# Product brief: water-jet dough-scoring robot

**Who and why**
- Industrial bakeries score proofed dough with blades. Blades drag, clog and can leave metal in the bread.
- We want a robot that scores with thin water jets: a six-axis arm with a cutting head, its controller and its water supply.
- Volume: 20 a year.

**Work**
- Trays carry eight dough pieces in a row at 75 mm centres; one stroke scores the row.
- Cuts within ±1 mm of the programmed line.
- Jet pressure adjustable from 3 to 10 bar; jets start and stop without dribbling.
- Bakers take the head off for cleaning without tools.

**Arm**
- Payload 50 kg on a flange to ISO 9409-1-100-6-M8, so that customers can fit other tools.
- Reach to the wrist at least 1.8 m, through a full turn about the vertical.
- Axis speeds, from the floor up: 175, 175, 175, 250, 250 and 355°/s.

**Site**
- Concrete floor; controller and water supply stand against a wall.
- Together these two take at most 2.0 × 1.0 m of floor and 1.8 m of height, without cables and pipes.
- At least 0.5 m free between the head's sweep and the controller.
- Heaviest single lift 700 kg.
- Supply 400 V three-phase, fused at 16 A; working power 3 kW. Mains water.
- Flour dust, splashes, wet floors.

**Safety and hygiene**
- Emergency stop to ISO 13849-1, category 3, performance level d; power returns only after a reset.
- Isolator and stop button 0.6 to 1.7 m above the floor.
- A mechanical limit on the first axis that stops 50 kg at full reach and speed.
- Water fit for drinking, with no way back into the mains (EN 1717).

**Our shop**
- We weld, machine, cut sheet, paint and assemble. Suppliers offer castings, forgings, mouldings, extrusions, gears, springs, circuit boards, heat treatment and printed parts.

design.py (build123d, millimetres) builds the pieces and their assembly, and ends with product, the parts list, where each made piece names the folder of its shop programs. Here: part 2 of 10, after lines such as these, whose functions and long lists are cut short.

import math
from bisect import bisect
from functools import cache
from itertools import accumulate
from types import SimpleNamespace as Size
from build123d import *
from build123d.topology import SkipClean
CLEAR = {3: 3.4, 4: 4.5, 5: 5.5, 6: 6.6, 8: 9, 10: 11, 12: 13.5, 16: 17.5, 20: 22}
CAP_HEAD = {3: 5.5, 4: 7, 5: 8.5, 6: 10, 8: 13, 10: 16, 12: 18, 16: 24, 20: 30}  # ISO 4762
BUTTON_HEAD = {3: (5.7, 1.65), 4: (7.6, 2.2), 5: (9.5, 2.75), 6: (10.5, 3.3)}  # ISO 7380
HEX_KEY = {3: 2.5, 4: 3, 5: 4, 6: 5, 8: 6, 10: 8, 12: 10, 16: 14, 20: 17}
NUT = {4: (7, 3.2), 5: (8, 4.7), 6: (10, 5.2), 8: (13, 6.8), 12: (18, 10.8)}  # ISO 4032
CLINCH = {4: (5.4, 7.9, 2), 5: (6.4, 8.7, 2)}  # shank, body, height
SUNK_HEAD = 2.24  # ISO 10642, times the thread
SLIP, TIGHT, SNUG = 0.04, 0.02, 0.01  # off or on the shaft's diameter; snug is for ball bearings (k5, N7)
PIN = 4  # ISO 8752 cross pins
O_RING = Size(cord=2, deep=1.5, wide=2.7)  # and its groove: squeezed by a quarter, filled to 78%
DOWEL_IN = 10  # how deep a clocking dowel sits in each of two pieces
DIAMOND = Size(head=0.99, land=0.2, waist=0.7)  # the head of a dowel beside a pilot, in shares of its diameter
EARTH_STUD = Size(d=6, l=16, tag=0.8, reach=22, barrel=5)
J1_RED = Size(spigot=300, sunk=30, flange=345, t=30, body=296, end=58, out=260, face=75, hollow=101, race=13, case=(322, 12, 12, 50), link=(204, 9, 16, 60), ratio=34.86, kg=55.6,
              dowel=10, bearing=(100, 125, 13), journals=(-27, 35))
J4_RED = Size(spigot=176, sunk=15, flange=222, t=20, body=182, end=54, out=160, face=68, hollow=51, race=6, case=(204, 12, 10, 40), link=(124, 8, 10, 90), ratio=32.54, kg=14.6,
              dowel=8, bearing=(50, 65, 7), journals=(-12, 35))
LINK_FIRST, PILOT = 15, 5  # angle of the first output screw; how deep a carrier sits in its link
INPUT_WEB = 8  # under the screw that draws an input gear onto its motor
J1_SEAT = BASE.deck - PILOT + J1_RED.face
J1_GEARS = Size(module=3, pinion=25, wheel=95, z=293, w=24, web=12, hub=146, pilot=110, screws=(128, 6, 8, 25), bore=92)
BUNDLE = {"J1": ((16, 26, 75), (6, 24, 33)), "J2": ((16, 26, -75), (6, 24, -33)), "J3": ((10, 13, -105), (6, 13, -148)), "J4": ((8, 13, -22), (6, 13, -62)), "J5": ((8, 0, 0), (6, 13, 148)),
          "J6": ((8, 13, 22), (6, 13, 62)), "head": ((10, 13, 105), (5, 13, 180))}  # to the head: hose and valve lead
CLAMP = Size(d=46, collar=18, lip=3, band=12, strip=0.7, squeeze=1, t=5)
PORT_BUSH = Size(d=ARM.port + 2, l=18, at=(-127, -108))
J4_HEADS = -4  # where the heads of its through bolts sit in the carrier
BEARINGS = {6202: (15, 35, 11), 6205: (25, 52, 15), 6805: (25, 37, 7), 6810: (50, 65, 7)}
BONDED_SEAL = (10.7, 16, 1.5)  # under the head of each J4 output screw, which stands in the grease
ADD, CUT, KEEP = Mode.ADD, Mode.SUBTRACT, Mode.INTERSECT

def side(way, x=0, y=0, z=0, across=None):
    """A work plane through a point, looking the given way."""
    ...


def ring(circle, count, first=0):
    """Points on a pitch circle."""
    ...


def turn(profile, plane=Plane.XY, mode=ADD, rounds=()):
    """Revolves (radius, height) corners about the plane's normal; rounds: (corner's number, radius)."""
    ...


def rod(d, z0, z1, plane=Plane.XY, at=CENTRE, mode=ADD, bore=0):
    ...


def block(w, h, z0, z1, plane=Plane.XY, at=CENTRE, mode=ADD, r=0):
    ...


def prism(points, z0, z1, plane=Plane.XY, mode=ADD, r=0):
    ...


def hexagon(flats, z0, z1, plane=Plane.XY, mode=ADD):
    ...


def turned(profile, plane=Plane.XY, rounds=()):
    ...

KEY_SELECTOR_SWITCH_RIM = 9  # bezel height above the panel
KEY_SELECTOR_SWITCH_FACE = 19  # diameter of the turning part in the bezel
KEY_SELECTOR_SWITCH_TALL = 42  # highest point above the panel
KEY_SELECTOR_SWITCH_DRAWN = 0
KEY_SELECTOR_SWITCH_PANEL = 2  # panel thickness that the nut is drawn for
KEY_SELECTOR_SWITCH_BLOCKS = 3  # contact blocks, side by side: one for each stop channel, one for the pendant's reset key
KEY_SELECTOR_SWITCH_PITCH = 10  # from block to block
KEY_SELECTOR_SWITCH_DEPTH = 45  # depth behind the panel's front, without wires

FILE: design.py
def make_key_selector_switch_nut():
    with BuildPart() as nut:
        with Locations((0, 0, -KEY_SELECTOR_SWITCH_PANEL - 2.5)):
            Cylinder(14.3, 5)
            Cylinder(11, 5, mode=Mode.SUBTRACT)
            with PolarLocations(14.6, 12):
                Cylinder(1.2, 5, mode=Mode.SUBTRACT)  # grips for the ring spanner
    return nut.part


def make_key_selector_switch_lock():
    with BuildPart() as lock:
        with Locations((0, 0, KEY_SELECTOR_SWITCH_RIM / 2 + 1.75)):
            Cylinder(KEY_SELECTOR_SWITCH_FACE / 2, KEY_SELECTOR_SWITCH_RIM - 0.5)
        chamfer(lock.edges().group_by(Axis.Z)[-1], 0.6)
        with Locations((0, 0, (KEY_SELECTOR_SWITCH_RIM + KEY_SELECTOR_SWITCH_TALL) / 2 - 6)):
            Box(2, 8, KEY_SELECTOR_SWITCH_TALL - KEY_SELECTOR_SWITCH_RIM - 12)  # the key's blade
        with BuildSketch(Plane.YZ):
            with Locations((0, KEY_SELECTOR_SWITCH_TALL - 10)):
                RectangleRounded(24, 20, 7)
            with Locations((0, KEY_SELECTOR_SWITCH_TALL - 5)):
                Circle(2.5, mode=Mode.SUBTRACT)  # for a key ring
        extrude(amount=1, both=True)
    return lock.part.rotate(Axis.Z, KEY_SELECTOR_SWITCH_DRAWN)


def make_key_selector_switch_contacts():
    deep = KEY_SELECTOR_SWITCH_DEPTH - 20
    with BuildPart() as block:
        with Locations((0, 0, -16)):
            Box(30, 34, 8)  # carrier, clamped on the barrel
        with Locations((0, 0, -14)):
            Cylinder(11.05, 4, mode=Mode.SUBTRACT)
        with Locations((0, 0, -20 - deep / 2)):
            with GridLocations(KEY_SELECTOR_SWITCH_PITCH, 1, KEY_SELECTOR_SWITCH_BLOCKS, 1):
                Box(9.8, 40, deep)
        with Locations((0, 0, -KEY_SELECTOR_SWITCH_DEPTH)):
            with GridLocations(KEY_SELECTOR_SWITCH_PITCH, 30, KEY_SELECTOR_SWITCH_BLOCKS, 2):
                Cylinder(3.3, 8, mode=Mode.SUBTRACT)
        with Locations((0, 0, -KEY_SELECTOR_SWITCH_DEPTH + 3)):
            with GridLocations(KEY_SELECTOR_SWITCH_PITCH, 30, KEY_SELECTOR_SWITCH_BLOCKS, 2):
                Cylinder(2.9, 2)  # terminal screws
                with Locations((0, 0, -1)):
                    Box(5, 0.8, 1.2, mode=Mode.SUBTRACT)
        with Locations((0, 0, -KEY_SELECTOR_SWITCH_DEPTH + 8)):
            with GridLocations(KEY_SELECTOR_SWITCH_PITCH, 40, KEY_SELECTOR_SWITCH_BLOCKS, 2):
                Box(5, 8, 4, mode=Mode.SUBTRACT)  # wire entries
    return block.part


# panel indicator lamp 16 mm, LED, 24 V DC, red
PILOT_LAMP_D = 16  # barrel's thread
PILOT_LAMP_HEAD = 18  # bezel diameter
PILOT_LAMP_HEADH = 2  # bezel height
PILOT_LAMP_LENS = 10.5  # lens diameter
PILOT_LAMP_DOME = 1.8  # lens stands above the bezel by
PILOT_LAMP_BARREL = 26  # barrel length behind the bezel
PILOT_LAMP_AF = 19  # nut across flats
PILOT_LAMP_NUT = 2.5  # nut thickness
PILOT_LAMP_PANEL = 2  # panel thickness that the nut is drawn for
PILOT_LAMP_WIRE = 1.6  # lead diameter, over the insulation


def make_pilot_lamp_bezel():
    with BuildPart() as bezel:
        Cylinder(PILOT_LAMP_HEAD / 2, PILOT_LAMP_HEADH, align=(Align.CENTER, Align.CENTER, Align.MIN))
        chamfer(bezel.edges().group_by(Axis.Z)[-1], 0.35 * PILOT_LAMP_HEADH)
        Cylinder(PILOT_LAMP_D / 2, PILOT_LAMP_BARREL, align=(Align.CENTER, Align.CENTER, Align.MAX))
        chamfer(bezel.edges().group_by(Axis.Z)[0], 0.4)
        with Locations((0, 0, PILOT_LAMP_HEADH)):
            Cylinder(PILOT_LAMP_LENS / 2, PILOT_LAMP_HEADH + 2, align=(Align.CENTER, Align.CENTER, Align.MAX), mode=Mode.SUBTRACT)
    return bezel.part


def make_pilot_lamp_lens():
    with BuildPart() as lens:
        with Locations((0, 0, -2)):
            Cylinder(PILOT_LAMP_LENS / 2 - 0.03, PILOT_LAMP_HEADH + PILOT_LAMP_DOME + 2, align=(Align.CENTER, Align.CENTER, Align.MIN))
        fillet(lens.edges().group_by(Axis.Z)[-1], 0.95 * PILOT_LAMP_DOME)
    return lens.part


def make_pilot_lamp_nut():
    with BuildPart() as nut:
        with BuildSketch(Plane.XY.offset(-PILOT_LAMP_PANEL - PILOT_LAMP_NUT)):
            RegularPolygon(PILOT_LAMP_AF / 2, 6, major_radius=False)
            Circle(PILOT_LAMP_D / 2 + 0.03, mode=Mode.SUBTRACT)
        extrude(amount=PILOT_LAMP_NUT)
    return nut.part


def make_pilot_lamp_leads():
    with BuildPart() as leads:
        with Locations((-PILOT_LAMP_D / 5, 0, -PILOT_LAMP_BARREL), (PILOT_LAMP_D / 5, 0, -PILOT_LAMP_BARREL)):
            Cylinder(PILOT_LAMP_WIRE / 2, 15, align=(Align.CENTER, Align.CENTER, Align.MAX))
    return leads.part


# pressure gauge 63, 0 to 16 bar, G1/4 below, wetted parts stainless
PRESSURE_GAUGE_D = 62  # outside diameter of the case
PRESSURE_GAUGE_DEPTH = 27.5  # depth of the case
PRESSURE_GAUGE_TD = 13.16  # thread diameter
PRESSURE_GAUGE_PITCH = 1.337  # thread pitch
PRESSURE_GAUGE_TL = 13  # length of the stud with its tip
PRESSURE_GAUGE_TIP = 2  # length of the tip that centres the washer
PRESSURE_GAUGE_TIPD = 5  # diameter of the tip
PRESSURE_GAUGE_SW = 14  # across the spanner flats
PRESSURE_GAUGE_C = 40.5  # height of the dial's middle above the thread's shoulder
PRESSURE_GAUGE_A = 9.5  # from the thread's axis to the back of the case
PRESSURE_GAUGE_REST = 135  # pointer at zero, anticlockwise from the top


def make_pressure_gauge_stem():
    down, up = (Align.CENTER, Align.CENTER, Align.MAX), (Align.CENTER, Align.CENTER, Align.MIN)
    with BuildPart() as stem:
        Box(PRESSURE_GAUGE_SW, PRESSURE_GAUGE_SW, PRESSURE_GAUGE_C, align=up)  # the spanner flats
        with Locations(Location((0, 0, PRESSURE_GAUGE_C), (90, 0, 0))):
            Cylinder(PRESSURE_GAUGE_D / 2 - 1, 3 * PRESSURE_GAUGE_SW, mode=Mode.SUBTRACT)  # the case sits on it
        Cylinder(PRESSURE_GAUGE_TD / 2, PRESSURE_GAUGE_TL - PRESSURE_GAUGE_TIP, align=down)
        chamfer(stem.edges().group_by(Axis.Z)[0], PRESSURE_GAUGE_PITCH / 2)
        Cylinder(PRESSURE_GAUGE_TIPD / 2, PRESSURE_GAUGE_TL, align=down)
        Cylinder(PRESSURE_GAUGE_TIPD / 4, PRESSURE_GAUGE_TL + 2, align=down, mode=Mode.SUBTRACT)
    return stem.part


def make_pressure_gauge_case():
    up = (Align.CENTER, Align.CENTER, Align.MIN)
    front = PRESSURE_GAUGE_DEPTH - PRESSURE_GAUGE_A
    with BuildPart(Plane((0, 0, PRESSURE_GAUGE_C), (1, 0, 0), (0, -1, 0))) as case:
        with Locations((0, 0, -PRESSURE_GAUGE_A)):
            Cylinder(PRESSURE_GAUGE_D / 2 - 1, PRESSURE_GAUGE_DEPTH, align=up)
        fillet(case.edges().group_by(Axis.Y)[-1], 2)
        with Locations((0, 0, front - 6)):
            Cylinder(PRESSURE_GAUGE_D / 2, 6, align=up)  # the ring that holds the window
        fillet(case.edges().group_by(Axis.Y)[0], 0.9)
        with Locations((0, 0, front - 5)):
            Cylinder(PRESSURE_GAUGE_D / 2 - 2.5, 5, align=up, mode=Mode.SUBTRACT)
    return case.part


def make_pressure_gauge_dial():
    with BuildPart() as dial:
        with BuildSketch(Plane((0, PRESSURE_GAUGE_A - PRESSURE_GAUGE_DEPTH + 5, PRESSURE_GAUGE_C), (1, 0, 0), (0, -1, 0))):
            Circle(PRESSURE_GAUGE_D / 2 - 2.6)
            with PolarLocations(PRESSURE_GAUGE_D * 0.385, 51, -45, 270, endpoint=True):
                Rectangle(PRESSURE_GAUGE_D * 0.03, PRESSURE_GAUGE_D * 0.005, mode=Mode.SUBTRACT)
            with PolarLocations(PRESSURE_GAUGE_D * 0.37, 11, -45, 270, endpoint=True):
                Rectangle(PRESSURE_GAUGE_D * 0.06, PRESSURE_GAUGE_D * 0.012, mode=Mode.SUBTRACT)
        extrude(amount=0.5)
    return dial.part


def make_pressure_gauge_pointer():
    with BuildPart() as pointer:
        with BuildSketch(Plane((0, PRESSURE_GAUGE_A - PRESSURE_GAUGE_DEPTH + 4.3, PRESSURE_GAUGE_C), (1, 0, 0), (0, -1, 0))):
            Circle(PRESSURE_GAUGE_D * 0.05)
            with Locations(Location((0, 0, 0), (0, 0, PRESSURE_GAUGE_REST))):
                Polygon((-PRESSURE_GAUGE_D * 0.025, -PRESSURE_GAUGE_D * 0.13), (PRESSURE_GAUGE_D * 0.025, -PRESSURE_GAUGE_D * 0.13), (PRESSURE_GAUGE_D * 0.004, PRESSURE_GAUGE_D * 0.36), (-PRESSURE_GAUGE_D * 0.004, PRESSURE_GAUGE_D * 0.36), align=None)
        extrude(amount=0.5)
    return pointer.part


# mains axial fan 120 x 120 x 38, 230 V, 160 m3/h
FAN_MAINS_S = 120  # side of the square frame
FAN_MAINS_T = 38  # depth of the frame
FAN_MAINS_P = 105  # pitch of the four screw holes
FAN_MAINS_HOLE = 4.3  # screw hole
FAN_MAINS_FL = 5  # thickness of each of the two flanges
FAN_MAINS_BORE = 115  # air duct's inner diameter
FAN_MAINS_HUB = 64  # rotor hub's diameter
FAN_MAINS_BLADES = 5  # blades
FAN_MAINS_ARMS = 3  # struts that hold the motor
FAN_MAINS_ARM = 5  # depth of the struts
FAN_MAINS_WIRE = 1.7  # lead's outer diameter


def make_fan_mains_frame():
    with BuildPart() as frame:
        with BuildSketch(Plane.XY, Plane.XY.offset(FAN_MAINS_T - FAN_MAINS_FL)):
            RectangleRounded(FAN_MAINS_S, FAN_MAINS_S, (FAN_MAINS_S - FAN_MAINS_P) * 0.42)
        extrude(amount=FAN_MAINS_FL)
        with Locations((0, 0, FAN_MAINS_T / 2)):
            Cylinder(FAN_MAINS_S / 2 - 0.2, FAN_MAINS_T)
            Cylinder(FAN_MAINS_BORE / 2, FAN_MAINS_T, mode=Mode.SUBTRACT)
        with Locations((0, 0, FAN_MAINS_ARM / 2)):
            Cylinder(FAN_MAINS_HUB / 2, FAN_MAINS_ARM)  # motor's base, with the circuit board inside
        reach = (FAN_MAINS_BORE + 1 - FAN_MAINS_HUB) / 2 + 1
        for k in range(FAN_MAINS_ARMS):
            with Locations(Location((0, 0, 0), (0, 0, 360 / FAN_MAINS_ARMS * k - 90)) * Location((FAN_MAINS_HUB / 2 - 1 + reach / 2, 0, FAN_MAINS_ARM / 2))):
                Box(reach, 2 * FAN_MAINS_WIRE + 1.4, FAN_MAINS_ARM)
        with Locations(*[(x, y, FAN_MAINS_T / 2) for x in (-FAN_MAINS_P / 2, FAN_MAINS_P / 2) for y in (-FAN_MAINS_P / 2, FAN_MAINS_P / 2)]):
            Cylinder(FAN_MAINS_HOLE / 2, FAN_MAINS_T, mode=Mode.SUBTRACT)
        with Locations((0, -FAN_MAINS_HUB / 2 + 1 - FAN_MAINS_S / 2, FAN_MAINS_WIRE / 2)):
            Box(2 * FAN_MAINS_WIRE + 0.1, FAN_MAINS_S, FAN_MAINS_WIRE + 0.1, mode=Mode.SUBTRACT)  # the leads' channel, out through the flange
    return frame.part


def make_fan_mains_rotor():
    low, high = FAN_MAINS_ARM + 0.4, FAN_MAINS_T - 0.5
    tall, tip = high - low - 0.8, FAN_MAINS_BORE / 2 - 0.012 * FAN_MAINS_S - 0.1
    with BuildPart() as blade:
        for r, lean in ((FAN_MAINS_HUB / 2 - 0.6, 48), (tip + 2, 28)):
            c, s = math.cos(math.radians(lean)), math.sin(math.radians(lean))
            half = tall / s / 2 * 0.94
            with BuildSketch(Plane((r, 0, (low + high) / 2), (0, c, s), (1, 0, 0))):
                with BuildLine():
                    ThreePointArc((-half, 0), (0, half * 0.14 + 0.5 + FAN_MAINS_S / 150), (half, 0))
                    ThreePointArc((half, 0), (0, half * 0.14), (-half, 0))
                make_face()
        loft()
        with Locations((0, 0, (low + high) / 2)):
            Cylinder(tip, high - low, mode=Mode.INTERSECT)
    with BuildPart() as rotor:
        with Locations((0, 0, (low + high) / 2)):
            Cylinder(FAN_MAINS_HUB / 2, high - low)
        fillet(rotor.edges().group_by(Axis.Z)[-1], FAN_MAINS_HUB * 0.04)
        for k in range(FAN_MAINS_BLADES):
            add(blade.part.rotate(Axis.Z, 360 / FAN_MAINS_BLADES * k))
    return rotor.part


def make_fan_mains_leads():
    start, end = -FAN_MAINS_HUB / 2 + 0.9, -FAN_MAINS_S / 2 - 12
    with BuildPart() as leads:
        with Locations(*[Location((x, (start + end) / 2, FAN_MAINS_WIRE / 2), (90, 0, 0)) for x in (-FAN_MAINS_WIRE / 2, FAN_MAINS_WIRE / 2)]):
            Cylinder(FAN_MAINS_WIRE / 2 - 0.02, start - end)
    return leads.part


# enclosed power supply 24 V 150 W, 6.5 A, 159 x 97 x 30
POWER_SUPPLY_ENCLOSED_L = 159  # length
POWER_SUPPLY_ENCLOSED_W = 97  # width
POWER_SUPPLY_ENCLOSED_H = 30  # height
POWER_SUPPLY_ENCLOSED_HOLES = [[-58.5, -38.5], [-58.5, 38.5], [58.5, -38.5], [58.5, 38.5]]  # threaded holes in the base, x and y
POWER_SUPPLY_ENCLOSED_THREAD = 3  # their thread
POWER_SUPPLY_ENCLOSED_SCREW_IN = 3  # how deep a screw may enter the base
POWER_SUPPLY_ENCLOSED_ENDS = 7  # screw terminals
POWER_SUPPLY_ENCLOSED_PITCH = 9.5  # terminals, centre to centre
POWER_SUPPLY_ENCLOSED_STEP = 17  # length of the terminals' end
POWER_SUPPLY_ENCLOSED_VENTS = [16, 10]  # ventilation holes along and across
POWER_SUPPLY_ENCLOSED_VENT_X = -8.5  # middle of the ventilation holes
POWER_SUPPLY_ENCLOSED_FAN = []  # fan diameter; none if it cools by itself


def make_power_supply_enclosed_supply():
    edge = POWER_SUPPLY_ENCLOSED_L / 2 - POWER_SUPPLY_ENCLOSED_STEP  # the cover ends here, the terminals begin
    side = -POWER_SUPPLY_ENCLOSED_W / 2 + 3 + POWER_SUPPLY_ENCLOSED_ENDS * POWER_SUPPLY_ENCLOSED_PITCH / 2  # middle of the terminals
    low = Align.CENTER, Align.CENTER, Align.MIN
    with BuildPart() as supply:
        with Locations((-POWER_SUPPLY_ENCLOSED_STEP / 2, 0, 0)):
            Box(POWER_SUPPLY_ENCLOSED_L - POWER_SUPPLY_ENCLOSED_STEP, POWER_SUPPLY_ENCLOSED_W, POWER_SUPPLY_ENCLOSED_H, align=low)
        Box(POWER_SUPPLY_ENCLOSED_L, POWER_SUPPLY_ENCLOSED_W, 1.5, align=low)
        with Locations((edge + POWER_SUPPLY_ENCLOSED_STEP / 2 - 1, side, 0)):
            Box(POWER_SUPPLY_ENCLOSED_STEP - 2, POWER_SUPPLY_ENCLOSED_ENDS * POWER_SUPPLY_ENCLOSED_PITCH + 1.5, POWER_SUPPLY_ENCLOSED_H - 13, align=low)
        with Locations(*[(edge + POWER_SUPPLY_ENCLOSED_STEP / 2 - 1, side + (k - POWER_SUPPLY_ENCLOSED_ENDS / 2) * POWER_SUPPLY_ENCLOSED_PITCH, 0) for k in range(POWER_SUPPLY_ENCLOSED_ENDS + 1)]):
            Box(POWER_SUPPLY_ENCLOSED_STEP - 2, 1.5, POWER_SUPPLY_ENCLOSED_H - 5, align=low)
        with Locations(*[(edge + POWER_SUPPLY_ENCLOSED_STEP / 2, side + (k + 0.5 - POWER_SUPPLY_ENCLOSED_ENDS / 2) * POWER_SUPPLY_ENCLOSED_PITCH, POWER_SUPPLY_ENCLOSED_H - 13) for k in range(POWER_SUPPLY_ENCLOSED_ENDS)]):
            Cylinder(POWER_SUPPLY_ENCLOSED_PITCH * 0.35, 2.5, align=low)  # terminal screws
        with Locations(*[(edge + POWER_SUPPLY_ENCLOSED_STEP / 2, side + (k + 0.5 - POWER_SUPPLY_ENCLOSED_ENDS / 2) * POWER_SUPPLY_ENCLOSED_PITCH, POWER_SUPPLY_ENCLOSED_H - 10.5) for k in range(POWER_SUPPLY_ENCLOSED_ENDS)]):
            Box(POWER_SUPPLY_ENCLOSED_PITCH * 0.6, 1, 1.6, mode=Mode.SUBTRACT)
        with Locations(Location((edge, POWER_SUPPLY_ENCLOSED_W / 2 - 5, POWER_SUPPLY_ENCLOSED_H / 2), (0, 90, 0))):
            Cylinder(2.5, 4, align=low)  # trims the output voltage
        with Locations((POWER_SUPPLY_ENCLOSED_VENT_X, 0, POWER_SUPPLY_ENCLOSED_H)):
            with GridLocations(8, 8, *POWER_SUPPLY_ENCLOSED_VENTS):
                Cylinder(2.5, 2, mode=Mode.SUBTRACT)
        for fan in POWER_SUPPLY_ENCLOSED_FAN:
            with BuildSketch(Plane.XY.offset(POWER_SUPPLY_ENCLOSED_H)):
                with Locations((-POWER_SUPPLY_ENCLOSED_L / 2 + fan / 2 + 8, 0)):
                    for r in (1, 0.78, 0.56):
                        Circle(r * fan / 2)
                        Circle(r * fan / 2 - 4, mode=Mode.SUBTRACT)
                    Rectangle(fan, 3, mode=Mode.SUBTRACT)
                    Rectangle(3, fan, mode=Mode.SUBTRACT)
            extrude(amount=-1, mode=Mode.SUBTRACT)
        with Locations(*[(x, y, 0) for x, y in POWER_SUPPLY_ENCLOSED_HOLES]):
            Cylinder(POWER_SUPPLY_ENCLOSED_THREAD / 2, POWER_SUPPLY_ENCLOSED_SCREW_IN, align=low, mode=Mode.SUBTRACT)
    return supply.part


def make_power_supply_enclosed_terminal_cover():
    edge = POWER_SUPPLY_ENCLOSED_L / 2 - POWER_SUPPLY_ENCLOSED_STEP
    with BuildPart() as cover:
        with Locations((edge + 0.3, -POWER_SUPPLY_ENCLOSED_W / 2 + 3 + POWER_SUPPLY_ENCLOSED_ENDS * POWER_SUPPLY_ENCLOSED_PITCH / 2, POWER_SUPPLY_ENCLOSED_H - 0.5)):
            Box(POWER_SUPPLY_ENCLOSED_STEP - 0.3, POWER_SUPPLY_ENCLOSED_ENDS * POWER_SUPPLY_ENCLOSED_PITCH + 1.5, 1.2, align=(Align.MIN, Align.CENTER, Align.MAX))
        with Locations((POWER_SUPPLY_ENCLOSED_L / 2, -POWER_SUPPLY_ENCLOSED_W / 2 + 3 + POWER_SUPPLY_ENCLOSED_ENDS * POWER_SUPPLY_ENCLOSED_PITCH / 2, POWER_SUPPLY_ENCLOSED_H - 0.5)):
            Box(1.2, POWER_SUPPLY_ENCLOSED_ENDS * POWER_SUPPLY_ENCLOSED_PITCH + 1.5, 7, align=(Align.MAX, Align.CENTER, Align.MAX))
    return cover.part


# cam lock 19 x 30, cam 40, 2 keys, keyed alike
CAM_LOCK_D = 19  # barrel's thread
CAM_LOCK_FLAT = 16  # barrel across its two flats
CAM_LOCK_L = 30  # barrel length under the head
CAM_LOCK_HEAD = 23  # head diameter
CAM_LOCK_HEADH = 2.5  # head height
CAM_LOCK_PLUG = 13  # plug diameter
CAM_LOCK_AF = 22  # nut across flats
CAM_LOCK_NUT = 3  # nut thickness
CAM_LOCK_DOOR = 2  # door thickness that the nut is drawn for
CAM_LOCK_CAM = 40  # cam length from the plug's axis
CAM_LOCK_CAMW = 16  # cam width
CAM_LOCK_CAMT = 2  # cam thickness
CAM_LOCK_OFFSET = 0  # cam's tip stands back from its root by; turned over, it stands forward
CAM_LOCK_SCREW = 8  # cam screw's head, across flats
CAM_LOCK_KEYW = 7.5  # key blade width
CAM_LOCK_KEYL = 16  # key blade length in the plug


def make_cam_lock_barrel():
    with BuildPart() as barrel:
        Cylinder(CAM_LOCK_D / 2, CAM_LOCK_L, align=(Align.CENTER, Align.CENTER, Align.MAX))
        Box(CAM_LOCK_D, CAM_LOCK_FLAT, 2 * CAM_LOCK_L, mode=Mode.INTERSECT)
        Cylinder(CAM_LOCK_HEAD / 2, CAM_LOCK_HEADH, align=(Align.CENTER, Align.CENTER, Align.MIN))
        chamfer(barrel.edges().group_by(Axis.Z)[-1], 0.4 * CAM_LOCK_HEADH)
        Cylinder(CAM_LOCK_PLUG / 2 + 0.05, 3 * CAM_LOCK_L, mode=Mode.SUBTRACT)
    return barrel.part


def make_cam_lock_plug():
    root = -CAM_LOCK_L - 0.2  # the cam's near side
    with BuildPart() as plug:
        with Locations((0, 0, CAM_LOCK_HEADH)):
            Cylinder(CAM_LOCK_PLUG / 2, CAM_LOCK_HEADH + CAM_LOCK_L + 0.2, align=(Align.CENTER, Align.CENTER, Align.MAX))
            Box(2.3, CAM_LOCK_KEYW + 0.3, 2 * CAM_LOCK_KEYL + 1, mode=Mode.SUBTRACT)  # keyway
        with BuildSketch(Plane.XY.offset(root - CAM_LOCK_CAMT)):
            Circle(CAM_LOCK_CAMW / 2)
            Rectangle(CAM_LOCK_CAMW / 2 + 4, CAM_LOCK_CAMW, align=(Align.MIN, Align.CENTER))
        extrude(amount=CAM_LOCK_CAMT)
        with Locations((CAM_LOCK_CAMW / 2 + 2, 0, root)):  # the step of an offset cam
            Box(CAM_LOCK_CAMT, CAM_LOCK_CAMW, CAM_LOCK_OFFSET + CAM_LOCK_CAMT, align=(Align.MIN, Align.CENTER, Align.MAX))
        with Locations((CAM_LOCK_CAMW / 2 + 2, 0, root - CAM_LOCK_OFFSET)):
            Box(CAM_LOCK_CAM - CAM_LOCK_CAMW / 2 - 2, CAM_LOCK_CAMW, CAM_LOCK_CAMT, align=(Align.MIN, Align.CENTER, Align.MAX))
        fillet(plug.edges().filter_by(Axis.Z).group_by(Axis.X)[-1], 3)
        with BuildSketch(Plane.XY.offset(root - 5.5)):
            RegularPolygon(CAM_LOCK_SCREW / 2, 6, major_radius=False)
        extrude(amount=5.5 - CAM_LOCK_CAMT)  # the cam's screw
    return plug.part


def make_cam_lock_nut():
    with BuildPart() as nut:
        with BuildSketch(Plane.XY.offset(-CAM_LOCK_DOOR - CAM_LOCK_NUT)):
            RegularPolygon(CAM_LOCK_AF / 2, 6, major_radius=False)
            Circle(CAM_LOCK_D / 2 + 0.05, mode=Mode.SUBTRACT)
        extrude(amount=CAM_LOCK_NUT)
    return nut.part


# weld-on lift-off hinge 13 x 80, drop profile, 45 kg a pair
WELD_ON_HINGE_L = 80  # length
WELD_ON_HINGE_D = 13  # barrel diameter
WELD_ON_HINGE_PIN = 8  # pin diameter
WELD_ON_HINGE_LIFT = 22  # height that the door lifts to come off
WELD_ON_HINGE_RING = 1  # thickness of the brass ring between the halves
WELD_ON_HINGE_LAND = (5, 34)  # the flat nose by which each half is welded on
WELD_ON_HINGE_NIPPLE = 0  # 1 if the upper half has a grease nipple M6, else 0


def weld_on_hinge_helper(side):
    """Half a barrel with its rounded end and its nose; side -1 is the lower half."""
    long = (WELD_ON_HINGE_L - WELD_ON_HINGE_RING) / 2
    with BuildPart() as half:
        with Locations(Location((0, side * (WELD_ON_HINGE_L - long) / 2, WELD_ON_HINGE_D / 2), (90, 0, 0))):
            Cylinder(WELD_ON_HINGE_D / 2, long)
        fillet(half.edges().filter_by(GeomType.CIRCLE).sort_by(lambda e: side * e.center().Y)[-1], WELD_ON_HINGE_D * 0.36)
        wide, land = WELD_ON_HINGE_LAND
        with Locations(Location((0, side * (WELD_ON_HINGE_RING + land) / 2, WELD_ON_HINGE_D / 2), (0, 90 if side > 0 else 180, 0))):
            Box(wide, land, WELD_ON_HINGE_D / 2, align=(Align.CENTER, Align.CENTER, Align.MIN))
    return half.part


def make_weld_on_hinge_lower_half():
    with BuildPart() as half:
        add(weld_on_hinge_helper(-1))
        with Locations(Location((0, (WELD_ON_HINGE_LIFT - WELD_ON_HINGE_RING) / 2, WELD_ON_HINGE_D / 2), (90, 0, 0))):
            Cylinder(WELD_ON_HINGE_PIN / 2, WELD_ON_HINGE_LIFT + WELD_ON_HINGE_RING)
        chamfer(half.edges().filter_by(GeomType.CIRCLE).sort_by(Axis.Y)[-1], WELD_ON_HINGE_PIN * 0.15)
    return half.part


def make_weld_on_hinge_upper_half():
    with BuildPart() as half:
        add(weld_on_hinge_helper(1))
        with Locations(Location((0, WELD_ON_HINGE_LIFT / 2, WELD_ON_HINGE_D / 2), (90, 0, 0))):
            Cylinder(WELD_ON_HINGE_PIN / 2 + 0.1, WELD_ON_HINGE_LIFT + 2, mode=Mode.SUBTRACT)
        if WELD_ON_HINGE_NIPPLE:
            with Locations((0, WELD_ON_HINGE_L / 4, WELD_ON_HINGE_D - 0.5)):
                Cylinder(3.8, 3.5, align=(Align.CENTER, Align.CENTER, Align.MIN))
                Cylinder(2.2, 8, align=(Align.CENTER, Align.CENTER, Align.MIN))
                with Locations((0, 0, 7)):
                    Cylinder(3.2, 2.5, align=(Align.CENTER, Align.CENTER, Align.MIN))
                Cylinder(1, 20, mode=Mode.SUBTRACT)  # the grease's way to the pin
    return half.part


def make_weld_on_hinge_ring():
    with BuildPart() as ring:
        with Locations(Location((0, 0, WELD_ON_HINGE_D / 2), (90, 0, 0))):
            Cylinder(WELD_ON_HINGE_D / 2, WELD_ON_HINGE_RING - 0.04)
            Cylinder(WELD_ON_HINGE_PIN / 2 + 0.1, WELD_ON_HINGE_RING, mode=Mode.SUBTRACT)
    return ring.part


# cable gland M32 x 1.5, cable 11 to 21 mm, nylon, IP68
CABLE_GLAND_D = 32  # entry thread, major diameter
CABLE_GLAND_TL = 10  # length of the entry thread, from the hexagon
CABLE_GLAND_RING = 1  # sealing ring under the hexagon, squeezed
CABLE_GLAND_S = 36  # spanner size of body and dome nut
CABLE_GLAND_H = 35  # height above the panel, tightened
CABLE_GLAND_HEX = 8.4  # top of the body's hexagon above the panel
CABLE_GLAND_NECK = 31.2  # neck inside the dome nut
CABLE_GLAND_SEAL = 26.2  # outside of the seal
CABLE_GLAND_CMAX = 21  # thickest cable
CABLE_GLAND_NS = 41  # spanner size of the locknut
CABLE_GLAND_NT = 7  # thickness of the locknut
CABLE_GLAND_PANEL = 2  # panel between sealing ring and locknut, as drawn


def cable_gland_helper(s, z, h):
    with BuildPart() as hexagon:
        with Locations((0, 0, z)):
            Cylinder(0.578 * s, h, align=(Align.CENTER, Align.CENTER, Align.MIN))
        chamfer(hexagon.faces().sort_by(Axis.Z)[-1].edges(), 0.05 * s)
        with BuildSketch(Plane.XY.offset(z)):
            RegularPolygon(s / 2, 6, major_radius=False)
        extrude(amount=h, mode=Mode.INTERSECT)
    return hexagon.part

def make_cable_gland_body():
    r, top, end = CABLE_GLAND_D / 2, 0.66 * CABLE_GLAND_H, CABLE_GLAND_RING - CABLE_GLAND_TL
    with BuildPart() as body:
        add(cable_gland_helper(CABLE_GLAND_S, CABLE_GLAND_RING, CABLE_GLAND_HEX - CABLE_GLAND_RING))
        with BuildSketch(Plane.XZ):  # entry thread below, neck for the dome nut above
            Polygon((0, end), (r - 0.7, end), (r, end + 0.7), (r, CABLE_GLAND_RING + 0.5), (CABLE_GLAND_NECK / 2, CABLE_GLAND_RING + 0.5), (CABLE_GLAND_NECK / 2, top), (0, top), align=None)
        revolve(axis=Axis.Z)
        with BuildSketch(Plane.XZ):  # cable bore, and the pocket of the seal
            Polygon((0, -CABLE_GLAND_TL - 1), (CABLE_GLAND_CMAX / 2 + 0.4, -CABLE_GLAND_TL - 1), (CABLE_GLAND_CMAX / 2 + 0.4, CABLE_GLAND_HEX), (CABLE_GLAND_SEAL / 2, CABLE_GLAND_HEX), (CABLE_GLAND_SEAL / 2, top + 1), (0, top + 1), align=None)
        revolve(axis=Axis.Z, mode=Mode.SUBTRACT)
    return body.part


def make_cable_gland_seal():
    with BuildPart() as seal:
        with BuildSketch(Plane.XZ):
            Polygon((CABLE_GLAND_CMAX / 2, CABLE_GLAND_HEX), (CABLE_GLAND_SEAL / 2 - 0.05, CABLE_GLAND_HEX), (CABLE_GLAND_SEAL / 2 - 0.05, 0.7 * CABLE_GLAND_H), (CABLE_GLAND_CMAX / 2 + 0.6, 0.93 * CABLE_GLAND_H), (CABLE_GLAND_CMAX / 2, 0.93 * CABLE_GLAND_H), align=None)
        revolve(axis=Axis.Z)
        with BuildSketch():  # the sealing ring under the hexagon
            Circle(CABLE_GLAND_S / 2)
            Circle(CABLE_GLAND_D / 2 + 0.1, mode=Mode.SUBTRACT)
        extrude(amount=CABLE_GLAND_RING)
    return seal.part


def make_cable_gland_dome_nut():
    low, mouth = CABLE_GLAND_HEX + 1, CABLE_GLAND_CMAX / 2 + 0.7
    with BuildPart() as nut:
        add(cable_gland_helper(CABLE_GLAND_S, low, 0.64 * CABLE_GLAND_H - low))
        with BuildSketch(Plane.XZ):  # the rounded dome
            with BuildLine():
                Polyline((0, low), (0.48 * CABLE_GLAND_S, low), (0.48 * CABLE_GLAND_S, 0.7 * CABLE_GLAND_H))
                RadiusArc((0.48 * CABLE_GLAND_S, 0.7 * CABLE_GLAND_H), (mouth + 0.5, CABLE_GLAND_H), -0.42 * CABLE_GLAND_S)
                Polyline((mouth + 0.5, CABLE_GLAND_H), (0, CABLE_GLAND_H), (0, low))
            make_face()
        revolve(axis=Axis.Z)
        with BuildSketch(Plane.XZ):  # thread, then the cone that squeezes the seal
            Polygon((0, low - 1), (CABLE_GLAND_NECK / 2 + 0.05, low - 1), (CABLE_GLAND_NECK / 2 + 0.05, 0.67 * CABLE_GLAND_H), (CABLE_GLAND_SEAL / 2, 0.7 * CABLE_GLAND_H + 0.1), (mouth, 0.93 * CABLE_GLAND_H), (mouth, CABLE_GLAND_H + 1), (0, CABLE_GLAND_H + 1), align=None)
        revolve(axis=Axis.Z, mode=Mode.SUBTRACT)
    return nut.part


def make_cable_gland_locknut():
    with BuildPart() as nut:
        add(cable_gland_helper(CABLE_GLAND_NS, CABLE_GLAND_PANEL, CABLE_GLAND_NT), rotation=(180, 0, 0))
        Cylinder(CABLE_GLAND_D / 2 + 0.05, 4 * CABLE_GLAND_H, mode=Mode.SUBTRACT)
    return nut.part


# IEC foot motor 71 B3, 0.37 kW, 1370 rpm, 200 V three-phase, 2 A
IEC_MOTOR_FOOT_H = 71  # shaft height
IEC_MOTOR_FOOT_A = 112  # foot holes' spacing across the shaft
IEC_MOTOR_FOOT_B = 90  # foot holes' spacing along the shaft
IEC_MOTOR_FOOT_C = 45  # shaft's shoulder to the first foot holes
IEC_MOTOR_FOOT_K = 7  # foot holes
IEC_MOTOR_FOOT_HA = 9  # foot thickness
IEC_MOTOR_FOOT_D = 14  # shaft diameter
IEC_MOTOR_FOOT_E = 30  # shaft length from its shoulder
IEC_MOTOR_FOOT_F = 5  # key width
IEC_MOTOR_FOOT_GA = 16  # shaft's underside to the key's top
IEC_MOTOR_FOOT_KEY = 20  # key length
IEC_MOTOR_FOOT_TAP = 5  # centre thread in the shaft's end
IEC_MOTOR_FOOT_AC = 138  # housing diameter over the fins
IEC_MOTOR_FOOT_LB = 213  # length behind the shaft's shoulder
IEC_MOTOR_FOOT_AD = 112  # axis to the top of the terminal box
IEC_MOTOR_FOOT_BOX = 94  # terminal box width and length


def iec_motor_foot_helper(part):
    return part.moved(Plane(origin=(0, 0, IEC_MOTOR_FOOT_H), x_dir=(0, 1, 0), z_dir=(1, 0, 0)).location)  # drawn upright, then laid on its feet


def make_iec_motor_foot_housing():
    front, back = -0.14 * IEC_MOTOR_FOOT_AC, -IEC_MOTOR_FOOT_LB + 0.4 * IEC_MOTOR_FOOT_AC  # the finned part
    with BuildPart() as housing:
        with Locations((0, 0, front)):
            Cylinder(IEC_MOTOR_FOOT_AC * 0.44, front - back, align=(Align.CENTER, Align.CENTER, Align.MAX))
            Cylinder(IEC_MOTOR_FOOT_AC * 0.48, IEC_MOTOR_FOOT_AC * 0.12, align=(Align.CENTER, Align.CENTER, Align.MAX))  # front shield
            Cylinder(IEC_MOTOR_FOOT_AC * 0.46, IEC_MOTOR_FOOT_AC * 0.09, align=(Align.CENTER, Align.CENTER, Align.MIN))
            Cylinder(IEC_MOTOR_FOOT_AC * 0.2, -front - 1, align=(Align.CENTER, Align.CENTER, Align.MIN))  # bearing seat
        long = IEC_MOTOR_FOOT_B + 3 * IEC_MOTOR_FOOT_K
        with Locations((0, -IEC_MOTOR_FOOT_H, -IEC_MOTOR_FOOT_C - IEC_MOTOR_FOOT_B / 2)):
            with Locations((IEC_MOTOR_FOOT_A / 2 + 1.4 * IEC_MOTOR_FOOT_K, 0, 0)):
                Box(IEC_MOTOR_FOOT_A / 2 + 1.4 * IEC_MOTOR_FOOT_K - 0.26 * IEC_MOTOR_FOOT_AC, IEC_MOTOR_FOOT_HA, long, align=(Align.MAX, Align.MIN, Align.CENTER))  # feet
            with Locations((-IEC_MOTOR_FOOT_A / 2 - 1.4 * IEC_MOTOR_FOOT_K, 0, 0)):
                Box(IEC_MOTOR_FOOT_A / 2 + 1.4 * IEC_MOTOR_FOOT_K - 0.26 * IEC_MOTOR_FOOT_AC, IEC_MOTOR_FOOT_HA, long, align=(Align.MIN, Align.MIN, Align.CENTER))
            with Locations((0.3 * IEC_MOTOR_FOOT_AC, 0, 0), (-0.3 * IEC_MOTOR_FOOT_AC, 0, 0)):
                Box(0.08 * IEC_MOTOR_FOOT_AC, IEC_MOTOR_FOOT_H - 0.25 * IEC_MOTOR_FOOT_AC, long, align=(Align.CENTER, Align.MIN, Align.CENTER))
        with Locations(*[Location((x, -IEC_MOTOR_FOOT_H, z), (90, 0, 0)) for x in (-IEC_MOTOR_FOOT_A / 2, IEC_MOTOR_FOOT_A / 2) for z in (-IEC_MOTOR_FOOT_C, -IEC_MOTOR_FOOT_C - IEC_MOTOR_FOOT_B)]):
            Cylinder(IEC_MOTOR_FOOT_K / 2, 3 * IEC_MOTOR_FOOT_HA, mode=Mode.SUBTRACT)
        with Locations((0, IEC_MOTOR_FOOT_AD - 1, front - IEC_MOTOR_FOOT_BOX * 0.62)):
            Box(IEC_MOTOR_FOOT_BOX, IEC_MOTOR_FOOT_AD - IEC_MOTOR_FOOT_AC * 0.4, IEC_MOTOR_FOOT_BOX, align=(Align.CENTER, Align.MAX, Align.CENTER))  # terminal box
        with Locations((0, IEC_MOTOR_FOOT_AD - 4, front - IEC_MOTOR_FOOT_BOX * 0.62)):
            Box(IEC_MOTOR_FOOT_BOX + 4, 8, IEC_MOTOR_FOOT_BOX + 4)  # its lid
            with GridLocations(IEC_MOTOR_FOOT_BOX - 10, 0.1, 2, 1):
                with Locations((0, 4, IEC_MOTOR_FOOT_BOX / 2 - 5), (0, 4, 5 - IEC_MOTOR_FOOT_BOX / 2)):
                    Box(6, 2, 6, mode=Mode.SUBTRACT)  # screws, sunk
        with Locations(Location((IEC_MOTOR_FOOT_BOX / 2, (IEC_MOTOR_FOOT_AD + IEC_MOTOR_FOOT_AC / 2) / 2 - 4, front - IEC_MOTOR_FOOT_BOX * 0.62), (0, 90, 0))):
            Cylinder(IEC_MOTOR_FOOT_AD * 0.08, 6)  # cable entry, plugged
        Cylinder(IEC_MOTOR_FOOT_D / 2 + 0.1, 3 * IEC_MOTOR_FOOT_LB, mode=Mode.SUBTRACT)
        with Locations((0, 0, (front + back) / 2)):
            Cylinder(0.22 * IEC_MOTOR_FOOT_AC + 0.5, (front - back) / 2 + 6, mode=Mode.SUBTRACT)  # the rotor's room
        with BuildSketch(Plane.XY.offset(front)):
            with PolarLocations(IEC_MOTOR_FOOT_AC * 0.45, 36):
                Rectangle(IEC_MOTOR_FOOT_AC * 0.1, IEC_MOTOR_FOOT_AC * 0.018)
        extrude(amount=back - front)  # cooling fins
    return iec_motor_foot_helper(housing.part)


def make_iec_motor_foot_cowl():
    with BuildPart() as cowl:
        with Locations((0, 0, -IEC_MOTOR_FOOT_LB)):
            Cylinder(IEC_MOTOR_FOOT_AC / 2, IEC_MOTOR_FOOT_AC * 0.4, align=(Align.CENTER, Align.CENTER, Align.MIN))
        fillet(cowl.edges().group_by(Axis.Z)[0], IEC_MOTOR_FOOT_AC * 0.05)
        with Locations((0, 0, 3 - IEC_MOTOR_FOOT_LB)):
            Cylinder(IEC_MOTOR_FOOT_AC * 0.47, IEC_MOTOR_FOOT_AC, align=(Align.CENTER, Align.CENTER, Align.MIN), mode=Mode.SUBTRACT)
        with BuildSketch(Plane.XY.offset(-IEC_MOTOR_FOOT_LB)):
            for k in (0.36, 0.3, 0.24, 0.18, 0.12):
                Circle(IEC_MOTOR_FOOT_AC * (k + 0.018))
                Circle(IEC_MOTOR_FOOT_AC * (k - 0.018), mode=Mode.SUBTRACT)
            with PolarLocations(0, 3):
                Rectangle(IEC_MOTOR_FOOT_AC, IEC_MOTOR_FOOT_AC * 0.04, mode=Mode.SUBTRACT)  # spokes
        extrude(amount=4, mode=Mode.SUBTRACT)  # air grille
    return iec_motor_foot_helper(cowl.part)


def make_iec_motor_foot_shaft():
    with BuildPart() as shaft:
        with Locations((0, 0, IEC_MOTOR_FOOT_E)):
            Cylinder(IEC_MOTOR_FOOT_D / 2, IEC_MOTOR_FOOT_E + IEC_MOTOR_FOOT_LB - 0.1 * IEC_MOTOR_FOOT_AC, align=(Align.CENTER, Align.CENTER, Align.MAX))
        chamfer(shaft.edges().group_by(Axis.Z)[-1], IEC_MOTOR_FOOT_D * 0.05)
        with Locations((0, IEC_MOTOR_FOOT_GA - IEC_MOTOR_FOOT_D / 2, IEC_MOTOR_FOOT_E / 2)):
            Box(IEC_MOTOR_FOOT_F, IEC_MOTOR_FOOT_D / 2, IEC_MOTOR_FOOT_KEY, align=(Align.CENTER, Align.MAX, Align.CENTER))  # key
        with Locations((0, 0, IEC_MOTOR_FOOT_E)):
            Cylinder(IEC_MOTOR_FOOT_TAP / 2, 4 * IEC_MOTOR_FOOT_TAP, mode=Mode.SUBTRACT)
        with Locations((0, 0, 0.13 * IEC_MOTOR_FOOT_AC - IEC_MOTOR_FOOT_LB / 2)):
            Cylinder(0.22 * IEC_MOTOR_FOOT_AC, IEC_MOTOR_FOOT_LB / 2 - 0.27 * IEC_MOTOR_FOOT_AC)  # rotor
        with Locations((0, 0, -IEC_MOTOR_FOOT_LB + 0.2 * IEC_MOTOR_FOOT_AC)):
            Cylinder(IEC_MOTOR_FOOT_AC * 0.1, IEC_MOTOR_FOOT_AC * 0.16)  # fan
            with PolarLocations(IEC_MOTOR_FOOT_AC * 0.22, 7):
                Box(IEC_MOTOR_FOOT_AC * 0.28, 3, IEC_MOTOR_FOOT_AC * 0.16)
    return iec_motor_foot_helper(shaft.part)


# drawn cup needle bearing HK1210, 12 x 16 x 10
NEEDLE_BEARING_BORE = 12  # shaft diameter, inside the needles
NEEDLE_BEARING_OD = 16  # outside diameter, once pressed in
NEEDLE_BEARING_L = 10  # width
NEEDLE_BEARING_NEEDLE = 1.5  # needle diameter
NEEDLE_BEARING_N = 22  # needles
NEEDLE_BEARING_WALL = 0.5  # cup wall


def make_needle_bearing_cup():
    with BuildPart() as cup:
        Cylinder(NEEDLE_BEARING_OD / 2, NEEDLE_BEARING_L)
        fillet(cup.edges().filter_by(GeomType.CIRCLE), 0.8 * NEEDLE_BEARING_WALL)  # drawn and rolled over
        Cylinder(NEEDLE_BEARING_OD / 2 - NEEDLE_BEARING_WALL, NEEDLE_BEARING_L - 2 * NEEDLE_BEARING_WALL, mode=Mode.SUBTRACT)
        Cylinder(NEEDLE_BEARING_BORE / 2 + 0.2 * NEEDLE_BEARING_NEEDLE, NEEDLE_BEARING_L, mode=Mode.SUBTRACT)  # the lips keep the cage in
    return Pos(0, 0, NEEDLE_BEARING_L / 2) * cup.part


def make_needle_bearing_needles():
    middle, room = (NEEDLE_BEARING_BORE + NEEDLE_BEARING_NEEDLE) / 2, NEEDLE_BEARING_L - 2 * NEEDLE_BEARING_WALL
    with BuildPart() as needles:
        Cylinder(middle + 0.25 * NEEDLE_BEARING_NEEDLE, room - 0.2)  # the cage
        Cylinder(middle - 0.2 * NEEDLE_BEARING_NEEDLE, room, mode=Mode.SUBTRACT)
        with PolarLocations(middle, NEEDLE_BEARING_N):
            Cylinder(NEEDLE_BEARING_NEEDLE / 2 - 0.01, room - 0.4 * NEEDLE_BEARING_NEEDLE - 0.6)
    return Pos(0, 0, NEEDLE_BEARING_L / 2) * needles.part


# ---------------------------------------------------------------- Standard parts
@cache
def make_cap_screw(d, length):
    with BuildPart() as screw:
        turn([(0, -length), (d / 2, -length, min(0.12 * d, 0.6)), (d / 2, 0), (CAP_HEAD[d] / 2, 0), (CAP_HEAD[d] / 2, d, 0.1 * d), (0, d)])
        hexagon(HEX_KEY[d], 0.45 * d, d, mode=CUT)
    return screw.part


@cache
def make_button_screw(d, length):
    across, high = BUTTON_HEAD[d]
    with BuildPart() as screw:
        turn([(0, -length), (d / 2, -length, min(0.12 * d, 0.6)), (d / 2, 0), (across / 2, 0), (across / 2, 0.15 * high), (0.42 * across, 0.6 * high), (0.22 * across, high), (0, high)])
        hexagon(0.6 * d, 0.35 * high, high, mode=CUT)
    return screw.part


@cache
def make_tapping_screw(d, length):
    with BuildPart() as screw:
        turn([(0, -length), (0.1 * d, -length), (d / 2, 0.8 * d - length), (d / 2, 0), (0.95 * d, 0), (0.95 * d, 0.48 * d), (0.63 * d, 0.83 * d), (0, 0.83 * d)])
        block(d, 0.2 * d, 0.4 * d, d, mode=CUT)
        block(0.2 * d, d, 0.4 * d, d, mode=CUT)
    return screw.part


@cache
def make_nut(d, flats=None, high=None):
    with BuildPart() as nut:
        hexagon(flats or NUT[d][0], 0, high or NUT[d][1])
        rod(d, 0, high or NUT[d][1], mode=CUT)
    return nut.part


@cache
def make_clinch_nut(d):
    shank, across, high = CLINCH[d]
    return turned([(d / 2, -0.9), (shank / 2, -0.9), (shank / 2, 0), (across / 2, 0), (across / 2, high), (d / 2, high)])


@cache
def make_sleeve(bore, d, length):
    """Washers, spacers, bushes, standoffs and, without a bore, pins."""
    with BuildPart() as sleeve:
        rod(d, 0, length, bore=bore)
    return sleeve.part


@cache
def make_spring_pin(length):
    with BuildPart() as pin:
        turn([(0.3 * PIN, 0), (PIN / 2, 0, 0.4), (PIN / 2, length, 0.4), (0.3 * PIN, length)])
        block(0.5, PIN / 2, 0, length, at=[(0, -PIN / 2)], mode=CUT)
    return pin.part


def make_set_screw(d, length):
    with BuildPart() as screw:
        turn([(0, -length), (d / 2, -length, 0.6), (d / 2, 0), (0, 0)])
        hexagon(d / 2, -d / 2, 0, mode=CUT)
    return screw.part


def make_earth_stud():
    e = EARTH_STUD
    return turned([(0, 0), (e.d / 2, 0), (e.d / 2, e.l, 0.6), (0, e.l)])


def make_earth_tag():
    """Its barrel lies along +y."""
    e = EARTH_STUD
    with BuildPart() as tag:
        block(e.d, e.reach / 2, 0, e.tag, at=[(0, e.d / 2 + e.reach / 4 + 1)])
        rod(2 * e.d, 0, e.tag, bore=e.d + 0.4)
        rod(e.barrel, 2 * e.d, e.reach, side("+Y", z=e.barrel / 2 + 0.1))
    return tag.part


def make_grommet(hole, t, cables=()):
    """Open, or closed by a membrane that grips each of the cables, given as (place, diameter)."""
    r = hole / 2
    with BuildPart() as grommet:
        turn([(r - 4, -3), (r + 2, -3, 1.5), (r + 2, 0), (r, 0), (r, t), (r + 2, t), (r + 2, t + 3, 1.5), (r - 4, t + 3)])
        if cables:
            rod(hole - 2, 0, t)
        for u, d in cables:
            rod(d, 0, t, at=[(u, 0)], mode=CUT)
    return grommet.part


def polar(r, angle):
    return r * math.cos(math.radians(angle)), r * math.sin(math.radians(angle))


def line_holes(z0, z1, without):
    for name, lines in BUNDLE.items():
        for d, r, angle in lines * (name not in without):
            rod(d, z0, z1, at=[polar(r, angle)], mode=CUT)


def make_bundle_clamp(d, t, without=()):
    """Its groove is a tight fit in a sheet on z = 0, and its collar stands above."""
    c, r, groove = CLAMP, d / 2, (d + CLAMP.squeeze) / 2
    with BuildPart() as plug:
        turn([(0, -c.lip), (r + c.lip, -c.lip, 1.5), (r + c.lip, 0), (groove, 0), (groove, t), (r + c.lip, t), (r + c.lip, t + c.lip, 1), (r, t + c.lip), (r, t + c.collar, 1), (0, t + c.collar)])
        line_holes(-c.lip, t + c.collar, without)
    return plug.part


def make_port_bush():
    b, c = PORT_BUSH, CLAMP
    with BuildPart() as plug:
        turn([(0, -b.l), (b.d / 2, -b.l, 1), (b.d / 2, 0, 1), (c.d / 2, 0), (c.d / 2, c.collar, 1), (0, c.collar)])
        line_holes(-b.l, c.collar, ("J1", "J2"))
    return plug.part


def make_band(d):
    """DIN 3017, as tightened on a collar whose foot is z = 0; the worm lies on +x."""
    c, r, z = CLAMP, (d - CLAMP.squeeze) / 2, CLAMP.lip + 1
    with BuildPart() as band:
        rod(2 * (r + c.strip), z, z + c.band)
        block(11, 16, z, z + c.band, at=[(r + 4.5, 0)], r=2)
        hexagon(7, 8, 14, side("+Y", r + 5.5, 0, z + c.band / 2))
        rod(2 * r, z, z + c.band, mode=CUT)
    return band.part


def make_o_ring(inner):
    with BuildPart() as o_ring:
        Torus((inner + O_RING.cord) / 2, O_RING.cord / 2)
    return o_ring.part


def make_plug(d, length, head, high):
    """A screw plug with a hexagon socket."""
    with BuildPart() as plug:
        turn([(0, -length), (d / 2, -length, 0.6), (d / 2, 0), (head / 2, 0), (head / 2, high, 0.5), (0, high)])
        hexagon(d / 2, 0, high, mode=CUT)
    return plug.part


@cache
def make_dowel(d, length):
    return turned([(0, 0), (d / 2, 0, 0.1 * d), (d / 2, length, 0.1 * d), (0, length)])


@cache
def make_diamond_dowel(d, length):
    """Its head, from z = 0, bears on two lands at +y and -y only: it clocks the piece, and leaves the centring to the pilot that lies along x."""
    r, land, waist, lead = DIAMOND.head * d / 2, DIAMOND.land * d / 2, DIAMOND.waist * d / 2, 0.1 * d
    tip = math.sqrt(r ** 2 - land ** 2) * waist / (waist - land)
    with BuildPart() as pin:
        turn([(0, 0), (r, 0, lead), (r, DOWEL_IN + lead), (0, DOWEL_IN + lead)])
        prism([(waist, 0), (0, tip), (-waist, 0), (0, -tip)], 0, DOWEL_IN + lead, mode=KEEP)
        turn([(0, DOWEL_IN), ((d + SNUG) / 2, DOWEL_IN, lead), ((d + SNUG) / 2, length, lead), (0, length)])  # the shank, m6
    return pin.part


def make_headed_pin(length):
    """ISO 8746: its head stops it on the hub."""
    return turned([(0, -length), (PIN / 2, -length, 0.4), (PIN / 2, 0), (3.5, 0), (3.5, 0.6), (2.6, 1.8), (1, 2.4), (0, 2.4)])


def make_sunk_screw(d, length):
    head = SUNK_HEAD * d / 2
    with BuildPart() as screw:
        turn([(0, -length), (d / 2, -length, 0.1 * d), (d / 2, d / 2 - head), (head, 0), (0, 0)])
        hexagon(0.6 * d, -0.44 * d, 0, mode=CUT)
    return screw.part


@cache
def make_bearing_ring(number, outer):
    bore, d, w = BEARINGS[number]
    between = bore + 0.32 * (d - bore)
    return make_sleeve(between + 0.1, d, w) if outer else make_sleeve(bore, between, w)


@cache
def make_lip_seal(bore, d, w):
    return turned([(bore / 2, 0), (d / 2, 0), (d / 2, w, 0.5), (d / 2 - 2, w), (d / 2 - 2, 2), (bore / 2 + 2.5, 2), (bore / 2 + 2.5, w - 1), (bore / 2, w - 2)])


# ---------------------------------------------------------------- Bought drives
def bolt_ring(bolts, first=None):
    return ring(*bolts[:2], 180 / bolts[1] if first is None else first)


def case_dowel(u):
    return ring(u.case[0], 1)


def link_dowel(u, seen_from=1):
    """Between two of the output screws; -1 mirrors it for the link's face."""
    return ring(u.link[0], 1, seen_from * (LINK_FIRST + 180 / u.link[1]))


def link_dowel_at(u, in_link=False):
    """Its place, with its lands across the radius. It is pressed into the carrier or into the link, and its head stands in the other."""
    (x, y), = link_dowel(u)
    return Pos(x, y, u.face) * Rot(0, 0, math.degrees(math.atan2(y, x))) * Rot(0 if in_link else 180, 0, 0) * Pos(0, 0, -DOWEL_IN)


def face_ring(u):
    """Mean diameter of the O-ring in the output face, inside the screws."""
    return (u.hollow + u.link[0]) // 2


def input_shoulder(u, play=0.0, mode=ADD):
    """Lies between the input's two bearings."""
    bore, _, w = u.bearing
    rod(bore + 5 + 20 * play, u.journals[0] + w + 0.05 - play, u.journals[1] - 0.05 + play, mode=mode, bore=bore - 2)


CASE_GROOVE, ZERO_MARK = -2.45, 0.6  # height of the spigot's O-ring; width of the scribed lines on case and output that meet at the axis's zero


def make_reducer_case(u):
    r, races = u.out / 2, u.out / 2 + u.race
    with BuildPart() as case:
        turn([(races, -u.sunk), ((u.spigot - SLIP) / 2, -u.sunk, 1), ((u.spigot - SLIP) / 2, 0), (u.flange / 2, 0, 1), (u.flange / 2, u.t, 1), (u.body / 2, u.t),
              (u.body / 2, u.end, 1), (races, u.end), (races, u.end - 3 * u.race), (r + 0.5, u.end - 3 * u.race), (r + 0.5, 2 * u.race - u.sunk), (races, 2 * u.race - u.sunk)])
        rod(CLEAR[u.case[2]], 0, u.t, at=bolt_ring(u.case), mode=CUT)
        rod(u.dowel, 0, u.t, at=case_dowel(u), mode=CUT)
        rod(u.spigot + 1, CASE_GROOVE - O_RING.wide / 2, CASE_GROOVE + O_RING.wide / 2, mode=CUT, bore=u.spigot - 2 * O_RING.deep)
        block(ZERO_MARK, 1, u.t + 2, u.end, at=[(0, u.body / 2)], mode=CUT)
    return case.part


def make_reducer_carrier(u):
    """The hollow J4 size is bolted through from behind."""
    holes, thread = bolt_ring(u.link, LINK_FIRST), u.link[2]
    with BuildPart() as carrier:
        turn([(u.hollow / 2, 1 - u.sunk), ((u.out - SLIP) / 2, 1 - u.sunk), ((u.out - SLIP) / 2, u.face, 1), (u.hollow / 2, u.face)])
        for z in u.journals:
            rod(u.bearing[1], z, z + u.bearing[2], mode=CUT)
        if u.journals:
            input_shoulder(u, 0.05, CUT)
        rod(u.dowel, u.face - DOWEL_IN - 1, u.face, at=link_dowel(u), mode=CUT)
        rod(face_ring(u) + O_RING.wide, u.face - O_RING.deep, u.face, mode=CUT, bore=face_ring(u) - O_RING.wide)
        block(ZERO_MARK, 1, u.end + 1, u.face - PILOT, at=[(0, u.out / 2)], mode=CUT)
        if u is J4_RED:
            rod(CLEAR[thread], -u.sunk, u.face, at=holes, mode=CUT)
            rod(CAP_HEAD[thread] + 1, -u.sunk, J4_HEADS + BONDED_SEAL[2], at=holes, mode=CUT)
        else:
            rod(thread, u.face - 2.2 * thread, u.face, at=holes, mode=CUT)
    return carrier.part


def make_main_bearing(u):
    return make_sleeve(u.out + 0.05, u.out + 2 * u.race, 1.8 * u.race)


def make_input_bearing(u):
    bore, d, w = u.bearing
    return make_sleeve(bore + 0.05, d, w)


def make_case_ring(u):
    return make_o_ring(u.spigot - O_RING.deep - O_RING.cord)


def make_face_ring(u):
    return make_o_ring(face_ring(u) - O_RING.cord)


def make_reducer_seal(u):
    return make_sleeve(u.out - u.race / 4, u.out + 2 * u.race, u.race)


def keyway(shaft, key, z0, z1, play=0.0, mode=CUT):
    """A DIN 6885 key on +x, or with play its way in the hub."""
    top = shaft / 2 + key[1] + 10 * play
    block(top, key[0] + play, z0, z1, at=[(top / 2, 0)], mode=mode)


def make_input_gear(u, motor, reach):
    """The reducer's input: a sleeve that takes the keyed shaft of a motor whose flange lies that far behind the seat."""
    start, end = motor.collar + 1 - reach, motor.out - reach
    with BuildPart() as gear:
        rod(u.hollow - 1, start, u.face - 10)
        rod(motor.shaft, start, end, mode=CUT)
        keyway(motor.shaft, motor.key, start, end, 0.03)
        rod(CLEAR[10], end, u.face, mode=CUT)
        rod(CAP_HEAD[10] + 2, end + INPUT_WEB, u.face, mode=CUT)
    return gear.part


def make_j1_input():
    g, face = J1_GEARS, J1_SEAT - J1_GEARS.z
    with BuildPart() as hub:
        turn([(g.bore / 2, face - g.web + 2), ((g.pilot - SLIP) / 2, face - g.web + 2, 0.5), ((g.pilot - SLIP) / 2, face), (g.hub / 2, face), (g.hub / 2, -J1_RED.sunk),
              (J1_RED.hollow / 2 - 0.5, -J1_RED.sunk), (J1_RED.hollow / 2 - 0.5, 50), (g.bore / 2, 50)])
        input_shoulder(J1_RED)
        rod(g.screws[2], face, face + 18, at=bolt_ring(g.screws), mode=CUT)
    return hub.part
